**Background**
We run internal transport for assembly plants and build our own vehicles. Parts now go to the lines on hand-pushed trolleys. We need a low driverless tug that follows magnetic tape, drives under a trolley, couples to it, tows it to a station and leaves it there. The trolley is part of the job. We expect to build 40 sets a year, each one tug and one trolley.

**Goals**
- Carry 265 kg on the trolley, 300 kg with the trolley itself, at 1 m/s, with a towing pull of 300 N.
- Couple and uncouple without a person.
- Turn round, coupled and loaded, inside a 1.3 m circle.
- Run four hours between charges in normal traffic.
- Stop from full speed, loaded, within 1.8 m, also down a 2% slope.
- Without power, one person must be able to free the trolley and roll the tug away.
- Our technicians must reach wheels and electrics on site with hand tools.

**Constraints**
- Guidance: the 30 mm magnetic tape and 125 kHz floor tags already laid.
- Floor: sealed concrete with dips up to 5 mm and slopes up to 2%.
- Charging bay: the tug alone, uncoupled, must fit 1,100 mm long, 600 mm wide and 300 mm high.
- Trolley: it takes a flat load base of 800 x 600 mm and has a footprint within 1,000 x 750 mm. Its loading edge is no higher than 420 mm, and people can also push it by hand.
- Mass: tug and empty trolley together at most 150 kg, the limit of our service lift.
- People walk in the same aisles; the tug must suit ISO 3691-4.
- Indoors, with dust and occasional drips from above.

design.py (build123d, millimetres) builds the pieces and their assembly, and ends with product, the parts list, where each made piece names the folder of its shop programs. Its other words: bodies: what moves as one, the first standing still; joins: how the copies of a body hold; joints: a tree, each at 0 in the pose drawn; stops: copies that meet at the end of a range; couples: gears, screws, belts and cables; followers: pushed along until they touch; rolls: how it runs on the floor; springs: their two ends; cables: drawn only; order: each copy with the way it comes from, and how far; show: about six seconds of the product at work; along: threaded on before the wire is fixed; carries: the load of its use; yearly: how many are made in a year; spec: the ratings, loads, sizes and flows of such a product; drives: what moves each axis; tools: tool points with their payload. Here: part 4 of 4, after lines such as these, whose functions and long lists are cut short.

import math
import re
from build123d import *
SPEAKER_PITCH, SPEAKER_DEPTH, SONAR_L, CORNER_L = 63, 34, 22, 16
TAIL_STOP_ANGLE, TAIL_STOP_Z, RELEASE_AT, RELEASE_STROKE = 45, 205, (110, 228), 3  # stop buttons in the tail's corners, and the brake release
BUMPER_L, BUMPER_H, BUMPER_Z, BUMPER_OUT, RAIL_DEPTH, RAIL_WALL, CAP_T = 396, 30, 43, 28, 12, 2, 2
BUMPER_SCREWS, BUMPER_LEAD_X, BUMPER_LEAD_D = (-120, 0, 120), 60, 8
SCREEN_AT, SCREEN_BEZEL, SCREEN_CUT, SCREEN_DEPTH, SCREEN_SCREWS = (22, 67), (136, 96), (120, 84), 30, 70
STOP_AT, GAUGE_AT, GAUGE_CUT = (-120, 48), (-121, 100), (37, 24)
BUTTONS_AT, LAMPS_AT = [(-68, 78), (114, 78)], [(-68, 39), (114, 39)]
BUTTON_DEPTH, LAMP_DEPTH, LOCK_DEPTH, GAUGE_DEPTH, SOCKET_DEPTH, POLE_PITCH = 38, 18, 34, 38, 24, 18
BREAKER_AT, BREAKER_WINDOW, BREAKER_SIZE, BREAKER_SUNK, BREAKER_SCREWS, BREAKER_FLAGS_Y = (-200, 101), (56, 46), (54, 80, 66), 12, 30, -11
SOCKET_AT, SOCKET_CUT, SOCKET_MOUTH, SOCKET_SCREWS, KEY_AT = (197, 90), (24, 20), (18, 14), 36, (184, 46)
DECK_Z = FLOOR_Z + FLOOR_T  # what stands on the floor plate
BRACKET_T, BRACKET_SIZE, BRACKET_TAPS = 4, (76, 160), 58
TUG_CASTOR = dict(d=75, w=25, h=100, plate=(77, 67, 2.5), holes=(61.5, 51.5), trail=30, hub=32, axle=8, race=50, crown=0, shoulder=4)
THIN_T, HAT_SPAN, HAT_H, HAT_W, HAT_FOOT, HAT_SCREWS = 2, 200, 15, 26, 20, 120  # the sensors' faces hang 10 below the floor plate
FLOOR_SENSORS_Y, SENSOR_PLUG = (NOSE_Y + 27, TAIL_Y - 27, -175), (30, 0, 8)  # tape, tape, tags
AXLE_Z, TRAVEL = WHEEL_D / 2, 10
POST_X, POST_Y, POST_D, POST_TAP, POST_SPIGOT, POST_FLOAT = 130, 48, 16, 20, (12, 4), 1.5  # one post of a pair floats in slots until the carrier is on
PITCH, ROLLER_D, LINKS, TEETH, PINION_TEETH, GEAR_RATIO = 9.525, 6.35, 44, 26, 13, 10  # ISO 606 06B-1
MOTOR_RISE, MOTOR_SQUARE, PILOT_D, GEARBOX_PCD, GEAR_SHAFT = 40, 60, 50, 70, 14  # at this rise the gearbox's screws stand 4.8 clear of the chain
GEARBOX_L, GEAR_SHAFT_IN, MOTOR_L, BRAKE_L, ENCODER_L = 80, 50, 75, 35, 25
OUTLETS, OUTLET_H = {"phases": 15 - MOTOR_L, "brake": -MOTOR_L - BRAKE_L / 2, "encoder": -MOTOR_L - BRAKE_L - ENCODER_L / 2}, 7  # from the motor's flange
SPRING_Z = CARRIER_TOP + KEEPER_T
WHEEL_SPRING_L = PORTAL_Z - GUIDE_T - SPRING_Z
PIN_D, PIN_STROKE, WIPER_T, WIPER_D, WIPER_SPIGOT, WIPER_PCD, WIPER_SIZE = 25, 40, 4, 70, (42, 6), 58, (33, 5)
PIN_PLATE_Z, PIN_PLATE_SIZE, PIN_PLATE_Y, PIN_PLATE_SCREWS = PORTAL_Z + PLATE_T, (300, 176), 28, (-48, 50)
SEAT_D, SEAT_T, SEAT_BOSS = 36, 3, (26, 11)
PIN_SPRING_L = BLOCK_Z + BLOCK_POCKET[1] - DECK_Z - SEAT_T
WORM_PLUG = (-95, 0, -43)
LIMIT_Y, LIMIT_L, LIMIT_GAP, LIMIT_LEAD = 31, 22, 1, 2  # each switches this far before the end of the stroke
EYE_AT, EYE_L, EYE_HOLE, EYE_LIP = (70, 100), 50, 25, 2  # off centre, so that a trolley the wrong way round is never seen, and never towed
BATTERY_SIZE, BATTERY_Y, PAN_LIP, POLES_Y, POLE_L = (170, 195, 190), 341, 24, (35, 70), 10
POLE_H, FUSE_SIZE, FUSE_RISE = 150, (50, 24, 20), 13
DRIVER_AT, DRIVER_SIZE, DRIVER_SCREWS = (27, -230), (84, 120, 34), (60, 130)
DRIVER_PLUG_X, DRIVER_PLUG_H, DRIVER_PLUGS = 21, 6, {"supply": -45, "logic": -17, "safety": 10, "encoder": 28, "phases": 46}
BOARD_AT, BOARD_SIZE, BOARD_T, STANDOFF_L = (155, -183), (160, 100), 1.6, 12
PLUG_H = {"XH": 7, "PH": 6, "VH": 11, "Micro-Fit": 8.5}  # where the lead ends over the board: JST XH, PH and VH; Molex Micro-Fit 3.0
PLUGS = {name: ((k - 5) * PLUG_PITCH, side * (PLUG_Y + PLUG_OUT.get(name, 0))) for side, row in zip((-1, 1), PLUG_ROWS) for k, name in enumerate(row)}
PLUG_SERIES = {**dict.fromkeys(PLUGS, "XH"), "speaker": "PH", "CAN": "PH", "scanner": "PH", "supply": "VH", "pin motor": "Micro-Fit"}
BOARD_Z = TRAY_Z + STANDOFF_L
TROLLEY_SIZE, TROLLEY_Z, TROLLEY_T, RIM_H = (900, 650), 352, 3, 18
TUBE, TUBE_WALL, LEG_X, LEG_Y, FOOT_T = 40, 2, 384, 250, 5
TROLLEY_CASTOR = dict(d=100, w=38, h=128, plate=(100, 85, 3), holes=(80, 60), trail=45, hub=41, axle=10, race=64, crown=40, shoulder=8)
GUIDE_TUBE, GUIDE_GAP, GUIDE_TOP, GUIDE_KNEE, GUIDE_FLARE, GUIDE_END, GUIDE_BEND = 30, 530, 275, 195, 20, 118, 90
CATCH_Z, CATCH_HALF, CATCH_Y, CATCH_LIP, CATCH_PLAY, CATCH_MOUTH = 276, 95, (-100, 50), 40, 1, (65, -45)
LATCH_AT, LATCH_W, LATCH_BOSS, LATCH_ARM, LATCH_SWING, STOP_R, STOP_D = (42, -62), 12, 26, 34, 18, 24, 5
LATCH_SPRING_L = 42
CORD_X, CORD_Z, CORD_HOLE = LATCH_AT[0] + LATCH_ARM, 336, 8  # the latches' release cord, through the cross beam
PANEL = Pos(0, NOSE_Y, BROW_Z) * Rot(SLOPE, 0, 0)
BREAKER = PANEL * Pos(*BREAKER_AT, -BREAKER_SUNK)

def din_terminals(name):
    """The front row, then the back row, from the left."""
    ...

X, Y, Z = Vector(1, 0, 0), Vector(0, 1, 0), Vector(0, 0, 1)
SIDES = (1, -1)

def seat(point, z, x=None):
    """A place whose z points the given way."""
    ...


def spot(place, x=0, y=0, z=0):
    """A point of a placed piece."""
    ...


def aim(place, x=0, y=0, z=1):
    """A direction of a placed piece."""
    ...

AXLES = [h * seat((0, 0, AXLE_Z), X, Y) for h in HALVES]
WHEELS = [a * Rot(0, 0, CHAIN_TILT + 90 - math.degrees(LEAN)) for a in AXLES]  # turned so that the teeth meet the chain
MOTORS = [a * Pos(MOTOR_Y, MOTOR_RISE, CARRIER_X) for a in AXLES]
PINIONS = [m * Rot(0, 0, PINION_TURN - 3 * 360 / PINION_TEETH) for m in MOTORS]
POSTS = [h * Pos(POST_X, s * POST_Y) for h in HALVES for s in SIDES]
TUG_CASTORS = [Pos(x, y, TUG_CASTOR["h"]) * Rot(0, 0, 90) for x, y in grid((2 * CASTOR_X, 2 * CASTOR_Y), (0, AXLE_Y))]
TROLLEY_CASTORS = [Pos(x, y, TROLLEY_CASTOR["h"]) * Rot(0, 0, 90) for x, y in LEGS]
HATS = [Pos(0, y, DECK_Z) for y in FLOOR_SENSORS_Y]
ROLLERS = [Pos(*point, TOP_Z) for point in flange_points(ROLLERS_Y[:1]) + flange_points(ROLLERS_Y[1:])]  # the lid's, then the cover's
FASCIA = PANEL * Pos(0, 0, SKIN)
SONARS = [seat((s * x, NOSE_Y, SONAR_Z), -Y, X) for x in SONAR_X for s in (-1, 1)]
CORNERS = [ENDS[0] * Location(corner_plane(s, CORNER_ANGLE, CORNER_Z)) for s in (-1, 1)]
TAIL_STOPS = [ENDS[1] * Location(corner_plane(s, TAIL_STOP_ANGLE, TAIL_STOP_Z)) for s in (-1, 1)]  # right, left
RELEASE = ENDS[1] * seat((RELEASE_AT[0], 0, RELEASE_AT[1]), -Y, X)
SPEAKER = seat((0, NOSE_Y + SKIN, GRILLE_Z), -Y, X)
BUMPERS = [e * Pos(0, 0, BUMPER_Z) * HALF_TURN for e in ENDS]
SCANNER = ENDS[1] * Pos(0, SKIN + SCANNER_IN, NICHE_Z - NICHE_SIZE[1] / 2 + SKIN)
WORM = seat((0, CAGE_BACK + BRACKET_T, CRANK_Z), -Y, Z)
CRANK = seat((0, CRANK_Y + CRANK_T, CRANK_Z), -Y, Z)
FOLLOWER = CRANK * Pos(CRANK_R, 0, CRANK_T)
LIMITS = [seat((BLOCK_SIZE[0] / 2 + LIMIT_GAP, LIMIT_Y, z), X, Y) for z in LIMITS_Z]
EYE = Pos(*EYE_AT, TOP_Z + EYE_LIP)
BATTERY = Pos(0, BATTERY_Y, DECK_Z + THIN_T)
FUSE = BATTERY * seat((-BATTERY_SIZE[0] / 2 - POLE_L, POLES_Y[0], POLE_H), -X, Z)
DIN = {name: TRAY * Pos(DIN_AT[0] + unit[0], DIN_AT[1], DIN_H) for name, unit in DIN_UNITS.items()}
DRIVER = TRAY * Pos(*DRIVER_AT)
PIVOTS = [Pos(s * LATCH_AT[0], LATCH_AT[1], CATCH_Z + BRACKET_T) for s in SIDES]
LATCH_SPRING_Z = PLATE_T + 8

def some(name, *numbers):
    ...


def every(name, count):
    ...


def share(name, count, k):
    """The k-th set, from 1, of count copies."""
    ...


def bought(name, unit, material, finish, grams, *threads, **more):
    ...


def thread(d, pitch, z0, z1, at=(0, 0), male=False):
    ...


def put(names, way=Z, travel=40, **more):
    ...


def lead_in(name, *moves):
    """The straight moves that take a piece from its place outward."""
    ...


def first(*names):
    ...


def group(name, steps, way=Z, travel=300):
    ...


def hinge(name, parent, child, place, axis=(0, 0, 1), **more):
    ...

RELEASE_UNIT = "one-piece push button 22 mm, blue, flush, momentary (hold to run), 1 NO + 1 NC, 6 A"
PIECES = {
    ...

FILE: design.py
    **bought("Brake release knob", RELEASE_UNIT, "PA6", "#2255c4 plastic", 5),
    **bought("Button nut", "ring nut M22 x 1.5", "PA6", "grey plastic", 3, thread(22, 1.5, 0, 5)),
    **bought("Pilot lamp", "panel indicator lamp 8 mm, LED, 24 V DC", "brass", "black plastic", 4, thread(8, 0.75, 0, -LAMP_DEPTH, male=True)),
    **bought("Pilot lamp nut", "panel nut M8 x 0.75", "brass", "nickel", 0.6, thread(8, 0.75, 0, 2)),
}

BODIES = {"chassis": ["Floor plate-1"]}
JOINTS, JOINS, STOPS, COUPLES, SPRINGS, DRIVES, ROLLING = [], [], [], [], [], [], []
UNITS = []

for k, (side, axle, motor) in enumerate(zip(("right", "left"), AXLES, MOTORS), 1):
    carrier, wheel, pinion, rotor, lift = (f"{side} {part}" for part in ("carrier", "wheel", "pinion", "rotor", "suspension"))
    own = lambda *names: [f"{name}-{k}" for name in names]
    two = lambda name: share(name, 2, k)
    out, fixed, floating = Vector(aim(axle)), own("Bearing inner ring", "Bearing outer ring"), own("Floating bearing inner ring", "Floating bearing outer ring")
    inner_rings, outer_rings = map(list, zip(fixed, floating))
    gearmotor = own("Gearbox", "Gearbox shaft", "Motor stator", "Motor rotor", "Motor brake", "Motor encoder")
    BODIES[carrier] = (own("Carrier", "Motor plate", "Gearbox", "Motor stator", "Motor brake", "Motor encoder", "Chain", "Chain guard", "Keeper plate",
                           "Lifting screw") + two("Upper bush") + two("Lower bush") + two("Bush spacer") + two("Keeper screw") + outer_rings
                       + two("Guard screw") + share("Motor plate screw", 4, k) + share("Gearbox screw", 4, k))
    BODIES[wheel] = own("Wheel shaft", "Shaft spacer", "Wheel key", "Wheel sprocket", "Wheel hub", "Wheel tread",
                        "Wheel washer", "Lock washer", "Wheel bolt") + inner_rings
    BODIES[pinion] = own("Gearbox shaft", "Motor sprocket", "Sprocket set screw")
    BODIES[rotor] = own("Motor rotor")
    JOINTS += [{"name": lift, "type": "slide", "on": "chassis", "moves": carrier, "at": spot(axle, z=POST_X), "axis": [0, 0, 1], "range": [-TRAVEL, TRAVEL]},
               {**hinge(wheel, carrier, wheel, axle * Pos(0, 0, POST_X)), "axis": [-1, 0, 0]}, {**hinge(pinion, carrier, pinion, motor), "axis": [-1, 0, 0]},
               {**hinge(rotor, carrier, rotor, motor * Pos(0, 0, -GEARBOX_L)), "axis": [-1, 0, 0]}]
    STOPS += [{"joint": lift, "at": -TRAVEL, "between": [f"Carrier-{k}", two("Buffer ring")[0]]},
              {"joint": lift, "at": TRAVEL, "between": [f"Keeper plate-{k}", f"Buffer ring-{2 * k + 3}"]}]
    COUPLES += [{"follows": pinion, "drive": wheel, "ratio": TEETH / PINION_TEETH, "between": own("Motor sprocket", "Wheel sprocket"), "belt": f"Chain-{k}"},
                {"follows": rotor, "drive": pinion, "ratio": GEAR_RATIO, "between": own("Motor rotor", "Gearbox shaft"), "unit": True}]
    SPRINGS += [{"copy": name, "from": [carrier, spot(post, z=SPRING_Z)], "to": ["chassis", spot(post, z=SPRING_Z + WHEEL_SPRING_L)]}
                for name, post in zip(two("Wheel spring"), POSTS[2 * k - 2:])]
    DRIVES += [{"joint": wheel, "by": own("Motor stator", "Motor rotor"), "rated": 11.5, "peak": 34,
                "speed": 764, "brake": True}]  # 0.64 and 1.9 N m, 20:1, 90% efficient; 1 m/s
    ROLLING += [[wheel, f"Wheel tread-{k}"]]
    JOINS += [[name, f"Wheel shaft-{k}", "press"] for name in inner_rings] + [[*own("Wheel tread", "Wheel hub"), "overmould"]]
    # Both bearings slide into the carrier on their shaft. The gearbox's screws are tightened with the chain on, and the wheel goes on from the side.
    UNITS += group(f"{side} drive", [
        first(f"Carrier-{k}"), put(two("Lower bush"), Z, 110), put(two("Bush spacer"), Z, 70), put(two("Upper bush"), Z, 50),
        put(own("Keeper plate")), put(two("Keeper screw")), put(own("Lifting screw"), -Z, 50),
        *group(f"{side} shaft", [first(f"Wheel shaft-{k}"), put(floating, -out), put(fixed, out, 100)], out, 60),
        put(own("Motor plate"), out, 80), put(share("Motor plate screw", 4, k), out), put(gearmotor, -out, 60),
        put(own("Shaft spacer"), out, 80), put(own("Wheel key"), aim(WHEELS[k - 1], 1, 0, 0), 20),
        put(own("Wheel sprocket"), out, 70), put(own("Motor sprocket"), out),
        put(own("Sprocket set screw"), aim(PINIONS[k - 1], 1, 0, 0), 15), {"put": own("Chain"), "in_place": "opened"},
        put(share("Gearbox screw", 4, k), out, 60), put(own("Chain guard"), out), put(two("Guard screw"), out)])
    UNITS += [*group(f"{side} tyre", [first(f"Wheel hub-{k}"), {"put": own("Wheel tread"), "in_place": "poured"}], out, 70),
              put(own("Wheel washer"), out), put(own("Lock washer"), out), put(own("Wheel bolt"), out, 50)]

for name, parent, places, c in (("Castor", "chassis", TUG_CASTORS, TUG_CASTOR), ("Trolley castor", "trolley", TROLLEY_CASTORS, TROLLEY_CASTOR)):
    for k, place in enumerate(places, 1):
        fork, wheel = f"{name.lower()} fork {k}", f"{name.lower()} wheel {k}"
        BODIES[fork], BODIES[wheel] = [f"{name} fork-{k}"], [f"{name} wheel-{k}"]
        JOINTS += [hinge(f"{name.lower()} swivel {k}", parent, fork, place),
                   hinge(wheel, fork, wheel, place * Pos(-c["trail"], 0, c["d"] / 2 - c["h"]), (0, 1, 0))]
        ROLLING += [[wheel, f"{name} wheel-{k}"]]

for k, place in enumerate(ROLLERS, 1):
    BODIES[f"guide roller {k}"] = [f"Guide roller-{k}"]
    JOINTS += [hinge(f"guide roller {k}", "chassis", f"guide roller {k}", place)]

BODIES["crank"] = ["Pin motor shaft-1", "Crank-1", "Crank set screw-1", "Follower stud-1"]
BODIES["key"], BODIES["release knob"] = ["Key-1"], ["Brake release knob-1"]
BODIES["follower"] = ["Follower roller-1"]
BODIES["pin"] = ["Tow pin-1", "Pin block-1", "Pin screw-1", "Shoulder screw-1"]
LATCH_BUSHES = some("Pivot bush", len(ROLLERS) + 1, len(ROLLERS) + 2)
BODIES["trolley"] = (["Trolley deck-1", "Handle bar-1", "Catch-1", "Reflector-1"] + LATCH_BUSHES + some("Jam nut", 3, 4) + every("Latch screw", 2)
                     + [n for name in ("Cross beam", "Guide rail", "Handle post", "Handle elbow", "Catch stud", "Catch nut", "Latch nut",
                                       "Tube plug", "Catch spring screw", "Latch spring") for n in every(name, 2)]
                     + [n for name in ("Side beam", "Leg", "Foot plate", "Gusset", "Rail hanger", "Trolley castor plate", "Latch stop", "Cord grommet")
                        for n in every(name, 4)]
                     + every("Trolley castor bolt", 16) + every("Trolley castor nut", 16))
JOINTS += [hinge("key", "chassis", "key", PANEL * Pos(*KEY_AT), range=[0, 90]),
           {**hinge("brake release", "chassis", "release knob", RELEASE, (0, 0, -1), range=[0, RELEASE_STROKE]), "type": "slide"}]
JOINTS = [hinge("pin crank", "chassis", "crank", CRANK), hinge("follower", "crank", "follower", FOLLOWER),
          {"name": "tow pin", "type": "slide", "on": "chassis", "moves": "pin", "at": [0, 0, PIN_PLATE_Z], "axis": [0, 0, 1], "range": [-PIN_STROKE, 0]},
          {"name": "hitch", "type": "slide", "on": "chassis", "moves": "trolley", "at": [0, 0, GUIDE_TOP], "axis": [0, 1, 0],
           "range": [-850, 850], "after": {"pin crank": 180}, "comes_out": True}] + JOINTS
DRIVES += [{"joint": "pin crank", "by": ["Pin motor-1", "Pin motor shaft-1"], "rated": 4, "peak": 8, "speed": 120,
            "brake": False}]  # a stroke asks 1.4 N m, and 2 with the trolley leaning on the pin
SPRINGS += [{"copy": "Pin spring-1", "from": ["chassis", [0, 0, DECK_Z + SEAT_T]], "to": ["pin", [0, 0, DECK_Z + SEAT_T + PIN_SPRING_L]]}]

for k, (s, pivot) in enumerate(zip(SIDES, PIVOTS), 1):
    latch = f"latch {k}"
    BODIES[latch] = [f"Latch-{k}", f"Latch spring screw-{k}", f"Jam nut-{k}"]
    JOINTS += [hinge(latch, "trolley", latch, pivot, (0, 0, -s), range=[0, LATCH_SWING])]
    STOPS += [{"joint": latch, "at": angle, "between": [f"Latch-{k}", stop]} for angle, stop in zip((0, LATCH_SWING), share("Latch stop", 2, k))]
    SPRINGS += [{"copy": f"Latch spring-{k}", "from": [latch, spot(pivot, s * LATCH_ARM, 2, LATCH_SPRING_Z)],
                 "to": ["trolley", spot(pivot, s * LATCH_ARM, 2 + LATCH_SPRING_L, LATCH_SPRING_Z)]}]

UP = Vector(aim(PANEL))
DIN_COPIES = ["Terminal block-1", "Contactor-1", "Converter-1", "Safety relay-1"]
# MIG fillets on the frame, the pin bracket and the trolley; TIG, ground flush, on the shell; the speaker's studs are stud welded.
# The fillets' beads are not drawn
JOINS += [[name, "Floor plate-1", "weld"] for name in every("Side wall", 2) + every("Bulkhead", 2) + every("Castor bracket", 4) + ["Battery pan-1", "Ballast plate-1"]]
JOINS += [[a, b, "weld"] for a in every("Bulkhead", 2) for b in every("Side wall", 2)]
JOINS += [[name, "Nose-1", "weld"] for name in ["Sloped panel-1", *every("Speaker stud", 4)]]
JOINS += [["Drip ledge-1", "Sloped panel-1", "weld"], ["Lap strip-1", "Top cover-1", "weld"]]
JOINS += [["Scanner niche-1", "Tail-1", "weld"], ["Pin bracket-1", "Pin plate-1", "weld"]]
JOINS += [[name, "Trolley deck-1", "weld"] for name in every("Cross beam", 2) + every("Side beam", 4) + every("Handle post", 2)]
JOINS += [[a, b, "weld"] for a in every("Side beam", 4) for b in every("Cross beam", 2)]
for k in range(1, 5):
    beam = f"Cross beam-{2 - k % 2}"
    JOINS += [[f"{a}-{k}", b, "weld"]
              for a, b in (("Leg", beam), ("Foot plate", f"Leg-{k}"), ("Gusset", f"Leg-{k}"), ("Gusset", beam),
                           ("Rail hanger", beam), ("Rail hanger", f"Guide rail-{(k + 1) // 2}"))]
    JOINS += [[f"Buffer ring-{n}", f"Post-{k}", "press"] for n in (k, k + 4)]
    JOINS += [[f"Cord grommet-{k}", "Cross beam-1", "snap"], [f"Latch stop-{k}", "Catch-1", "press"], [f"Shell gasket-{k}", f"Side wall-{(k + 1) // 2}", "glue"]]
for k in (1, 2):
    JOINS += [[f"Edge cap-{k}", "Safety edge-1", "glue"], [f"Tail edge cap-{k}", "Tail safety edge-1", "glue"]]
    JOINS += [[f"Pin bush-{k}", "Pin guide-1", "press"], [f"Hole plug-{k}", "Top cover-1", "snap"]]
    JOINS += [[f"Catch stud-{k}", "Trolley deck-1", "press"]]
JOINS += [[f"Conduit-{k}", f"Grommet-{n}", "press"] for k, n in ((1, 1), (1, 7), (2, 2), (2, 3))]
JOINS += [[f"Handle elbow-{k}", other, "weld"] for k in (1, 2) for other in (f"Handle post-{k}", "Handle bar-1")]
JOINS += [[f"Tube plug-{k}", f"Cross beam-{k}", "press"] for k in (1, 2)]
JOINS += [[name, "Mounting rail-1", "snap"] for name in DIN_COPIES] + [["Breaker-1", "Breaker rail-1", "snap"]]
CLINCHED = {  # the nuts of each sheet, by the side from which they are pressed in
    "Side wall-1": [(share("Cover nut", 6, 1), -Z), (share("Shell nut", 8, 1), -X)],
    "Side wall-2": [(share("Cover nut", 6, 2), -Z), (share("Shell nut", 8, 2), X)],
    "Bulkhead-1": [(some("Clinch nut", 12, 14, 16, 18), -Z)],
    "Bulkhead-2": [(some("Clinch nut", 11, 13, 15, 17), -Z), (every("Bulkhead nut", 2), Y)],
    "Electrics tray-1": [(every("Standoff", 6) + every("Tray nut", 6), -Z)],
    "Sloped panel-1": [(every("Panel nut", 6), -UP)],
    "Service lid-1": [(every("Clinch nut", 2), -Z)],
    "Top cover-1": [(every("Wiper flange nut", 4) + every("Clinch nut", 10)[2:], -Z)],
}
JOINS += [[nut, sheet, "press"] for sheet, sides in CLINCHED.items() for nuts, way in sides for nut in nuts]
JOINS += [[f"Grommet-{k}", f"Bulkhead-{1 if k < 3 else 2}", "snap"] for k in range(1, 8)]
JOINS += [["Battery gauge-1", "Control plate-1", "snap"], ["Wiper-1", "Wiper flange-1", "press"], ["Reflector-1", "Trolley deck-1", "glue"]]
JOINS += [["Sensor grommet-1", "Top cover-1", "snap"], ["Strap pad-1", "Battery strap-1", "glue"], ["Socket cap-1", "Charge socket-1", "press"]]
JOINS += [["Lid seal-1", "Drip ledge-1", "glue"], ["Breaker seal-1", "Sloped panel-1", "glue"]]
JOINS += [["Touchscreen glass-1", "Touchscreen-1", "glue"], ["Battery gauge window-1", "Battery gauge-1", "glue"]]  # as sold


def clinched(sheet):
    return [first(sheet), *[put(nuts, way, 15) for nuts, way in CLINCHED[sheet]]]


ORDER = [
    first("Floor plate-1"), put(every("Castor bracket", 4)), put("Battery pan-1"), put("Ballast plate-1", -Z),
    *[step for sheet, way in (("Side wall-1", X), ("Bulkhead-1", -X), ("Bulkhead-2", -X), ("Side wall-2", -X))
      for step in group(sheet.lower(), clinched(sheet), way, 60)],
    put(every("Grommet", 2), -Y), put(every("Grommet", 7)[2:], Y),
    *[put([f"Castor {part}-{k}" for part in ("plate", "fork", "wheel")], -Z, 90) for k in range(1, 5)],
    *[lead_in(f"Castor bolt-{k}", Z * -21, X * (12 if k % 2 else -12), Z * -100) for k in range(1, 17)], put(every("Castor nut", 16)),
    *[step for k, unit in enumerate(("Tape sensor-1", "Tape sensor-2", "Tag reader-1"), 1)
      for step in group(f"floor sensor {k}", [first(f"Sensor bracket-{k}"), put(unit, -Z), put(share("Sensor screw", 2, k))], Z, 60)],
    put(every("Sensor bracket screw", 6)), put("Counterweight-1"), put(every("Counterweight bolt", 2), -Z),
    put(every("Post", 4)), put(some("Post screw", 1, 4), -Z), put(every("Buffer ring", 4), Z, 200), *UNITS,
    put(some("Post screw", 2, 3), -Z),  # the floating posts, now that the carriers have set them
    put(share("Buffer ring", 4, 2), Z, 110), put(every("Wheel spring", 4), Z, 110), put(every("Spring guide", 4), Z, 110),
    # The portals are laid on the free springs; their long screws, turned by turns, draw them down over the spigots' lead-ins.
    # In service these screws come out last: the springs are slack 5 before they let go.
    put(every("Portal", 2), Z, 50), put(every("Portal screw", 8), Z, 70), put(share("Post screw", 4, 2)), put(every("Conduit", 2), Y, 460),
    put("Spring seat-1"), put("Spring seat screw-1"), put("Pin spring-1"),
    *group("pin module", [
        first("Pin plate-1"), put("Pin bracket-1", -Z), put(["Pin motor-1", "Pin motor shaft-1"], Y), put(every("Pin motor screw", 4), -Y),
        *group("crank arm", [first("Crank-1"), put(["Follower stud-1", "Follower roller-1"], -Y)], -Y, 80), put("Crank set screw-1", -Z, 20),
        put(every("Limit switch", 2), X), put(every("Limit switch nut", 2), X),
        *group("guide", [first("Pin guide-1"), put("Pin bush-1"), put("Pin bush-2", -Z)], Z, 90), put(every("Pin guide screw", 4)),
        put("Pin block-1", -Y, 70), put("Tow pin-1", Z, 110), put("Pin screw-1", -Z, 60), put("Shoulder screw-1", -X),
        put("Trolley sensor-1", Z, 60), put("Trolley sensor nut-1", -Z, 28), put("Trolley sensor nut-2"),
        put(every("Cable clip", 4), -Z), put(every("Cable clip screw", 4), -Z)], Z, 200),
    put(every("Pin plate screw", 4)),
    {"group": "tray", "steps": clinched("Electrics tray-1")}, lead_in("@tray", Z * 38, Y * -320),
    put(some("Tray screw", 1, 2)), put(some("Tray screw", 3, 4), -Y),
    *group("breaker shelf", [first("Breaker bracket-1"), put("Breaker rail-1", UP), put(every("Breaker screw", 2), UP)], -Y, 80),
    put(every("Breaker bracket screw", 2), X, 200), put(["Breaker-1", "Breaker toggle-1"], UP, 12),
    lead_in("Mounting rail-1", Z * 20, X * 60, Z * 200), put(every("Mounting rail screw", 2)), *[put(name, Z, 12) for name in DIN_COPIES],
    put("Servo driver-1"), put(every("Driver screw", 4)), put("Control board-1"), put(every("Board screw", 6)),
    *group("pack", [first("Battery-1"), put("Main fuse-1", -X), put("Fuse screw-1", -X)], Z, 230),
    *group("strap", [first("Battery strap-1"), put("Strap pad-1", -Z)], Z, 160), put(every("Strap screw", 2)),
    put(share("Shell gasket", 2, 1), X), put(share("Shell gasket", 2, 2), -X),
    *group("nose", [
        first("Nose-1"), put(every("Speaker stud", 4), Y), *group("panel", clinched("Sloped panel-1"), UP, 40), put("Drip ledge-1", Y),
        put("Lid seal-1"), put("Breaker seal-1", -UP, 20),
        put("Speaker-1", Y), put(every("Speaker nut", 4), Y),
        put(every("Inner sonar", 2) + every("Outer sonar", 2), -Y), put(every("Sensor nut", 4), Y, 24),
        *[step for k, c in enumerate(CORNERS, 1) for step in (put(f"Corner sensor-{k}", aim(c)), put(f"Sensor nut-{4 + k}", aim(c, z=-1)))],
        put("Charge socket-1", UP), put(every("Socket screw", 2), UP), put("Socket cap-1", UP),
        put(["Key switch-1", "Key-1"], UP), put("Key switch nut-1", -UP),
        *group("controls", [
            first("Control plate-1"), put(["Touchscreen-1", "Touchscreen glass-1"], UP), put("Screen clamp-1", -UP), put(every("Screen clamp screw", 2), -UP),
            put(["Battery gauge-1", "Battery gauge window-1"], UP, 45), put(["Emergency stop-1", "Emergency stop head-1"], UP, 50),
            put(["Reset button-1", "Reset button cap-1"], UP, 50), put(["Start button-1", "Start button cap-1"], UP, 50), put(every("Button nut", 3), -UP, 50),
            put(every("Pilot lamp", 2), UP), put(every("Pilot lamp nut", 2), -UP)], UP, 70),
        put(every("Control plate screw", 4), UP),
        put("Bumper rail-1", -Y), put(share("Bumper screw", 3, 1), -Y), put(share("Bumper nut", 3, 1), Y), put("Edge grommet-1", Y),
        put("Safety edge-1", X, 420), put("Edge cap-1", -X), put("Edge cap-2", X)], -Y, 250),
    *group("tail", [
        first("Tail-1"), put("Scanner niche-1", -Y), put("Laser scanner-1", Y, 70), put(every("Scanner screw", 2), -Z),
        *[step for k, place in enumerate(TAIL_STOPS, 2)
          for step in (put([f"Emergency stop-{k}", f"Emergency stop head-{k}"], aim(place), 50), put(f"Button nut-{k + 2}", aim(place, z=-1), 45))],
        put(["Brake release-1", "Brake release knob-1"], Y, 50), put("Button nut-6", -Y, 45),
        put("Bumper rail-2", Y), put(share("Bumper screw", 3, 2), Y), put(share("Bumper nut", 3, 2), -Y), put("Edge grommet-2", -Y),
        put("Tail safety edge-1", X, 420), put("Tail edge cap-1", X), put("Tail edge cap-2", -X)], Y, 250),
    put("Side cover-1", X), put("Side cover-2", -X), put(share("Shell screw", 8, 1), X), put(share("Shell screw", 8, 2), -X),
    *group("cover", [*clinched("Top cover-1"), put("Lap strip-1", -Z), put("Sensor grommet-1"), put(every("Hole plug", 2))], Z, 70),
    *group("lid", clinched("Service lid-1"), Z, 40), put(every("Cover screw", 12)),
    *group("wiper", [first("Wiper flange-1"), put("Wiper-1", -Z)], Z, 70), put(every("Wiper flange screw", 4)),
    *[put(every(name, len(ROLLERS))) for name in ("Guide roller", "Pivot bush", "Roller screw")],
    *group("trolley", [
        first("Trolley deck-1"), put(every("Catch stud", 2)), put(every("Cross beam", 2), -Z), put(every("Side beam", 4), -Z),
        put(every("Leg", 4), -Z), put(every("Gusset", 4), -Z, 130), put(every("Foot plate", 4), -Z),
        put(every("Rail hanger", 4), -Z), put(every("Guide rail", 2), -Z), put(every("Handle post", 2)), put(every("Handle elbow", 2)), put("Handle bar-1"),
        put(every("Tube plug", 2), X), put(share("Cord grommet", 2, 1), Y), put(share("Cord grommet", 2, 2), -Y),
        *[put([f"Trolley castor {part}-{k}" for part in ("plate", "fork", "wheel")], -Z) for k in range(1, 5)],
        *[lead_in(f"Trolley castor bolt-{k}", Z * -21, X * (25 if k % 2 else -25), Z * -110) for k in range(1, 17)], put(every("Trolley castor nut", 16)),
        *group("catch", [first("Catch-1"), put(every("Latch stop", 4), Z, 20), put(every("Latch", 2), Z, 20), put(LATCH_BUSHES, Z, 20),
                         put(every("Latch screw", 2), -Z), put(every("Latch nut", 2), Z, 20),
                         put(every("Jam nut", 4), Z, 24), put(every("Latch spring screw", 2) + every("Catch spring screw", 2), Z, 28),
                         put("Latch spring-1", -X, 12), put("Latch spring-2", X, 12)], -Z, 60),
        *[lead_in(name, Z * -18, Y * 110, Z * -150) for name in every("Catch nut", 2)], put("Reflector-1", -Z)], Z, 330),
]

# ======================================================================== cables

BEND = 3.5  # bend radius, in diameters


def end(place, point=(0, 0, 0), way=(0, 0, 1), body="chassis", straight=2):
    """Where a lead leaves its terminal, which way, and how far before it may bend."""
    return body, Vector(spot(place, *point)), Vector(aim(place, *way)).normalized(), straight


def back(place, depth, at=(0, 0)):
    return end(place, (*at, -depth), (0, 0, -1))


def din(name, k):
    return end(DIN[name] * Pos(0, 0, -1), din_terminals(name)[k])

def plug(name):
    return end(Pos(*BOARD_AT, BOARD_Z + BOARD_T + PLUG_H[PLUG_SERIES[name]]), PLUGS[name])


def driver(name, side, x=0):
    return end(DRIVER, (side * DRIVER_PLUG_X + x, DRIVER_PLUGS[name], DRIVER_SIZE[2] + DRIVER_PLUG_H))


def motor(name, k):
    return end(MOTORS[k], (0, MOTOR_SQUARE / 2 + OUTLET_H, OUTLETS[name] - GEARBOX_L), (0, 1, 0), ("right carrier", "left carrier")[k])


def pole(k, side):
    return end(BREAKER, (k * POLE_PITCH, side * BREAKER_SIZE[1] / 2, -40), (0, side, 0))


def cell(k):
    """Plus, behind its fuse, or minus."""
    return back(BATTERY * seat((0, POLES_Y[k], POLE_H), X), BATTERY_SIZE[0] / 2 + POLE_L) if k else end(FUSE, (2 * FUSE_RISE, 0, FUSE_SIZE[2]))


def floor_sensor(k):
    return end(HATS[k] * Pos(0, 0, HAT_H), SENSOR_PLUG)


def edge(k):
    return end(BUMPERS[k], (-BUMPER_LEAD_X, RAIL_DEPTH - RAIL_WALL - 4.5, 0), (0, -1, 0), straight=7)


def cable(d, colour, start, finish, runs):
    """Leaves its terminal, follows the runs (axes and where they end; a bare axis ends in line with the far terminal), and enters that.
    What comes before a bar rides with the first terminal; the run after it gives."""
    r = BEND * d
    corners, last = [start[1], start[1] + start[2] * (r + start[3])], finish[1] + finish[2] * (r + finish[3])
    riding = 1 + len(runs.split("|")[0].split()) if "|" in runs else len(runs)
    for run in runs.replace("|", "").split():
        point = dict(zip("xyz", corners[-1]))
        point.update({axis: float(to) if to else dict(zip("xyz", last))[axis] for axis, to in re.findall("([xyz])([^xyz]*)", run)})
        corners.append(Vector(*point.values()))
    corners.append(finish[1])
    through = [(start[0], start[1], start[2])]
    for k, (a, b, c) in enumerate(zip(corners, corners[1:], corners[2:])):
        body, come, go = start[0] if k < riding else finish[0], (b - a).normalized(), (c - b).normalized()
        if setback := round(r * math.tan(math.radians(come.get_angle(go)) / 2), 1):
            through += [(body, b - come * setback, come), (body, b + go * setback, go)]
    through.append((finish[0], finish[1], -finish[2]))
    through = through[:1] + [b for a, b in zip(through, through[1:]) if (b[1] - a[1]).length > 0.2]
    return {"d": d, "finish": f"{colour} rubber", "through": [[body, [round(v, 2) for v in at], [round(v, 3) for v in way]] for body, at, way in through]}


def release_cord():
    """From one latch's spring screw out through the cross beam, across under the deck's edge, and back to the other: a pull opens both."""
    tie = Vector(CORD_X, LATCH_AT[1] - 2, CATCH_Z + BRACKET_T + LATCH_SPRING_Z + 4)
    eye, out, across = (Vector(CORD_X - x, y - LEG_Y, CORD_Z) for x, y in ((0, 30), (0, -30), (15, -45)))
    right = [(tie, (eye - tie).normalized()), (eye, -Y), (out, -Y), (across, -X)]
    left = [(Vector(-at.X, at.Y, at.Z), Vector(way.X, -way.Y, -way.Z)) for at, way in right[::-1]]
    bodies = ["latch 1", *["trolley"] * 6, "latch 2"]
    return {"d": 3, "finish": "red rubber", "through": [[body, list(at), [round(v, 3) for v in way]] for body, (at, way) in zip(bodies, right + left)]}


# Rails. Battery, 25.6 V, 60 A at most: 40 A fuse on its pole, then the breaker's three poles for the drives, the logic and the charger.
#   Drives, 25.6 V, 21 A rated and 60 A for a second: contactor, the servo driver's power stage.
#   Logic, 24 V 5 A, of which 4 are drawn: converter, switched by the key. It feeds the control board, the safety relay with the brakes and the
#   contactor's coil, and the driver's controller, so that encoders, speed outputs and CAN live on while the contactor is open.
#   The control board makes 5 V and 3.3 V from the logic rail. All returns meet on the terminal block.
# Each wheel motor and its encoder: one channel of the servo driver, which the board commands over CAN, with ramps of 0.3 m/s2.
# Safety relay, 14 of its 20 inputs: nose stop 2, tail stops 2, the scanner's OSSD pair 2, brake release 2, amber reset button, the contactor's
#   mirror contact, the driver's fault contact, and PULSE, RUN and NARROW from the board. 3 of its 4 resistor inputs: both edges and the charger's pilot.
#   Both encoder inputs: the wheels' speeds. 8 of its 12 outputs: STO 2, contactor, brakes 2 (0.4 A each), the scanner's field 2, and SAFE for the pin's relay.
# A stop button, an edge, the protective field, a fault of the driver, overspeed, or 0.1 s without the controller's PULSE cuts STO, the contactor,
#   SAFE and the brakes' feed; the spring brakes close. They close too when the controller drops RUN to park.
# The brakes hold back 237 N, short of the wheels' grip. With 0.2 s to react, the loaded train stops from 1 m/s in 0.93 m, and in 1.23 m down a slope of 2%.
#   The scanner's field is 1.8 m long and 1.1 m wide. The narrow one, which passes between the trolley's legs, needs both NARROW and a creep of 0.08 m/s.
# The relay watches speed and direction. Tail first at that creep, a stop takes at most 24 mm of the edge's 32. Nose first it allows 0.03 m/s: 7 mm of that edge's 10.
# Charging: the plug bridges the pilot contact to minus, across the socket's 8.2 kilohm. That, or a broken pilot lead, keeps the drives off and the brakes closed.
# Brake release: held to run, and only an input. The relay opens the brakes from standstill, with the drives off and while no stop button or edge is pressed;
#   it closes them when the button is let go, and above 0.3 m/s.
#   Without any power, the lifting screws raise both wheels, and the cord opens the trolley's latches.
# Pin motor, 0.9 A: the board's relay. Limit switches, trolley sensor, corner sensors, warning fields and start button: the board's 24 V inputs.
# Tape sensors, tag reader and sonars: the board's first RS-485 line; touchscreen: its second. Lamps and speaker: its outputs.
#   Each RS-485 socket has a TVS array beside it.
# Leads on the battery's rails are single cores, sized for the fuse or breaker ahead of them; the others are sheathed, with the cores that their unit needs.
# Leads that run together are laced with cable ties, which are left out
# Power crosses the drive bay in the left conduit, signals in the right one; the leads that start in the bay hang in clips under the pin plate.
CABLES = [
    cable(5, "red", cell(0), pole(1, 1), "x-150 z145 x-188 z181 y-155 x-145 z y x"),  # battery plus, behind its fuse, 6 mm2
    cable(5, "black", cell(1), din("block", 2), "x-165 z145 x-202 z181 y z225 x-165 z190 x"),  # battery minus
    cable(5, "red", pole(1, -1), din("contactor", 0), "x-145 z200 y x"),  # drive rail
    cable(5, "red", din("contactor", 1), driver("supply", -1, -8), "z185 y x"),  # drive rail, switched
    cable(5, "black", din("block", 1), driver("supply", -1, 8), "z195 x-140 y x"),  # drive return
    cable(6, "orange", motor("phases", 0), driver("phases", -1), "z204 x-70 y130 | y65z225.5 y-70 z182 y-135 z135 x z180 y"),  # right motor, 4 x 1.5 mm2
    cable(6, "orange", motor("phases", 1), driver("phases", 1), "z188 | x-6y-122 y x"),  # left motor
    cable(4, "green", motor("encoder", 0), driver("encoder", -1), "z180 x-76 y130 | x-72.5y65z220.5 y-56 x-78z190 y-140 z220 xy"),  # right encoder
    cable(4, "green", motor("encoder", 1), driver("encoder", 1), "z188 | x62y-122 y-150 x90 y x"),  # left encoder
    cable(4, "black", motor("brake", 0), din("relay", 15), "z192 x-66 y130 | x-67.5y65z220.5 y-56 x-62z190 y-130 xy"),  # right brake
    cable(4, "black", motor("brake", 1), din("relay", 17), "z188 | x6y-122 z217 xy"),  # left brake
    cable(4, "red", back(PANEL, SOCKET_DEPTH, (SOCKET_AT[0] - 5, SOCKET_AT[1])), pole(-1, -1), "x-35 z135 y x z"),  # charger plus, 4 mm2
    cable(4, "black", back(PANEL, SOCKET_DEPTH, (SOCKET_AT[0] + 5, SOCKET_AT[1])), din("block", 0), "y-235 x160 z x y"),  # charger minus
    cable(4, "red", pole(0, -1), din("converter", 0), "z140 x y-280 z180 y"),  # converter plus, 4 mm2
    cable(4, "black", din("block", 3), din("converter", 4), "z190 y-195 x y"),  # converter minus
    cable(4, "grey", back(FASCIA, GAUGE_DEPTH, GAUGE_AT), din("converter", 1), "z175 x-160 y-250 x y"),  # gauge, across the converter's input
    cable(4, "grey", back(PANEL, LOCK_DEPTH, KEY_AT), din("converter", 2), "y z210 x"),  # key switch
    cable(4, "blue", din("converter", 5), plug("supply"), "z205 y-185 x z150 y"),  # logic rail to the board
    cable(3, "blue", din("converter", 7), din("relay", 11), "z210 y-175 x-90 xy"),  # logic rail to the safety relay
    cable(3, "blue", din("converter", 6), driver("logic", -1), "z200 xy"),  # logic rail to the driver's controller and encoders
    cable(4, "yellow", back(FASCIA, BUTTON_DEPTH, STOP_AT), din("relay", 1), "x-150 y-250 x z200 y"),  # nose stop, two channels
    cable(4, "yellow", back(TAIL_STOPS[1], BUTTON_DEPTH, (4, 0)), back(TAIL_STOPS[0], BUTTON_DEPTH, (4, 0)), "x-130 y465 x135 y x"),  # tail stops, in series
    cable(4, "yellow", back(TAIL_STOPS[0], BUTTON_DEPTH, (-4, 0)), din("relay", 13), "z160 x150 z188 x185 y-140 x65 z225 y-180 x y"),
    cable(4, "yellow", back(FASCIA, BUTTON_DEPTH, BUTTONS_AT[0]), din("relay", 2), "x-40 z215 x y"),  # reset
    cable(3, "yellow", edge(0), din("relay", 3), "x z190 y"),  # front safety edge
    cable(3, "yellow", edge(1), din("relay", 14), "x145 z178 y465 x195 y-145 z205 y-175 x y"),  # rear safety edge
    cable(4, "yellow", back(SCANNER, 0, (4, 0)), din("relay", 18), "z85 x105 y410 z181 x188 y-145 z210 y-180 x y"),  # scanner's OSSD pair, and the choice of its field
    cable(3, "yellow", din("relay", 0), din("contactor", 2), "z185 y-245 x y"),  # contactor's coil and mirror contact
    cable(3, "yellow", din("relay", 7), driver("safety", -1), "z195 y-245 x y"),  # STO, two channels
    cable(3, "yellow", din("relay", 9), driver("safety", 1), "y-255 x y"),  # both wheels' speeds
    cable(3, "yellow", din("relay", 6), driver("logic", 1), "y-262 z160 xy"),  # driver's fault contact
    cable(3, "yellow", back(PANEL, SOCKET_DEPTH, (SOCKET_AT[0], SOCKET_AT[1] + 6)), din("relay", 4), "xy"),  # charger's pilot
    cable(4, "yellow", back(RELEASE, BUTTON_DEPTH), din("relay", 12), "y435 z188 x-195 y-160 z220 xy"),  # brake release, NO and NC
    cable(4, "yellow", din("relay", 19), plug("safety"), "z215 x40 y-185 x z150 y"),  # SAFE to the board; PULSE, RUN and NARROW from it
    cable(4, "purple", driver("supply", 1), plug("CAN"), "z180 x z150 y"),  # CAN
    cable(4, "black", end(WORM, WORM_PLUG, (0, 0, -1)), plug("pin motor"), "x45 y85 z226 x70y62 y-75 x72z189 y z155 x"),  # pin motor
    cable(3, "grey", end(LIMITS[1], (0, 0, LIMIT_L)), plug("pin down"), "x82 z190 y0 x74y-22z223 y-55 x81z186 y-130 z165 y-165 x y"),  # lower limit switch
    cable(3, "grey", end(LIMITS[0], (0, 0, LIMIT_L)), plug("pin up"), "z190 x62y0 x66y-22z223 y-55 x64z198 y-140 x y-165 z140 y"),  # upper limit switch
    cable(4, "grey", back(EYE, EYE_L), plug("trolley"), "z190 y72 z219.5 y-56 x72z179 y x"),  # trolley sensor
    cable(4, "grey", back(SCANNER, 0, (-4, 0)), plug("scanner"), "x110 y415 z168 x202 y385 y345z181 y x240 z150 x"),  # scanner's supply and warning fields
    cable(4, "grey", floor_sensor(1), plug("rear tape"), "z80 x205 z188 y-170 x175 z150 x y"),  # rear tape sensor
    cable(4, "grey", floor_sensor(0), plug("front tape"), "z150 x y"),  # front tape sensor
    cable(4, "grey", floor_sensor(2), plug("tag reader"), "z95 y-320 z150 y x"),  # tag reader
    cable(4, "grey", back(CORNERS[0], CORNER_L), plug("left corner"), "z150 x y"),  # corner sensors
    cable(4, "grey", back(CORNERS[1], CORNER_L), plug("right corner"), "z150 x185 y x"),
    cable(4, "grey", back(SONARS[2], SONAR_L), plug("sonar 1"), "y-330 z110 y-295 z x y"),  # sonars
    cable(4, "grey", back(SONARS[0], SONAR_L), plug("sonar 2"), "xy"),
    cable(4, "grey", back(SONARS[1], SONAR_L), plug("sonar 3"), "y-355 x y"),
    cable(4, "grey", back(SONARS[3], SONAR_L), plug("sonar 4"), "z125 y-275 zx y"),
    cable(4, "grey", back(FASCIA, SCREEN_DEPTH, (SCREEN_AT[0] + 45, SCREEN_AT[1] + 28)), plug("screen"), "x y"),  # touchscreen
    cable(4, "grey", back(FASCIA, BUTTON_DEPTH, BUTTONS_AT[1]), plug("start"), "z145 x y"),  # start button
    cable(4, "grey", back(FASCIA, LAMP_DEPTH, LAMPS_AT[0]), plug("left lamp"), "x z150 y"),  # lamps
    cable(4, "grey", back(FASCIA, LAMP_DEPTH, LAMPS_AT[1]), plug("right lamp"), "z160 x y"),
    cable(4, "grey", back(SPEAKER, SPEAKER_DEPTH), plug("speaker"), "y-300 z x y"),  # speaker
    release_cord(),
]

SWIVELS = [f"castor swivel {k}" for k in range(1, 5)]

product = {
    "name": "Magnetic-tape tunnel towing AGV with trolley",
    "yearly": 40,
    "pieces": PIECES,
    "bodies": BODIES,
    "joins": JOINS,
    "joints": JOINTS,
    "stops": STOPS,
    "couples": COUPLES,
    "followers": [{"joint": "tow pin", "between": ["Pin block-1", "Follower roller-1"], "toward": 1},
                  *[{"joint": f"latch {k}", "between": [f"Latch-{k}", "Tow pin-1"], "toward": -1} for k in (1, 2)]],
    "springs": SPRINGS,
    "drives": DRIVES,
    "tools": [{"on": "Trolley deck-1", "at": [0, 0, TROLLEY_Z + TROLLEY_T], "payload_kg": 265}],  # towed, not borne by the tug
    "rolls": {"along": [0, 1, 0], "wheels": ROLLING},
    "cables": CABLES,
    "order": ORDER,
    "carries": [{"on": ["Trolley deck-1"], "newtons": 2600}],  # 300 kg with the trolley
    # It tows the trolley to a station, drops the pin and drives on out, scanner first. To fetch it again it creeps back under it,
    # raises the pin, drives in until the latches shut behind it, and tows on.
    "show": [{"move": {"roll": 500}, "seconds": 0.8},
             {"move": {"pin crank": 180}, "seconds": 0.8},
             {"move": {"roll": 1300, "hitch": -800}, "seconds": 1},
             {"move": dict.fromkeys(SWIVELS, 180), "seconds": 0.3},
             {"move": {"roll": 300, "hitch": 200}, "seconds": 1.4},
             {"move": {"pin crank": 360, **dict.fromkeys(SWIVELS, 360)}, "seconds": 0.8},
             {"move": {"roll": 500, "hitch": 0}, "seconds": 0.6},
             {"move": {"roll": 1000}, "seconds": 0.8}],
    "spec": {"size": [900, 978, 868], "grams": 142000, "volts": 24, "watts": 450,
             "loads": [{"on": "Tow pin-1", "newtons": 300, "way": [0, -1, 0], "at": [0, 0, CATCH_Z + BRACKET_T]}]},
}
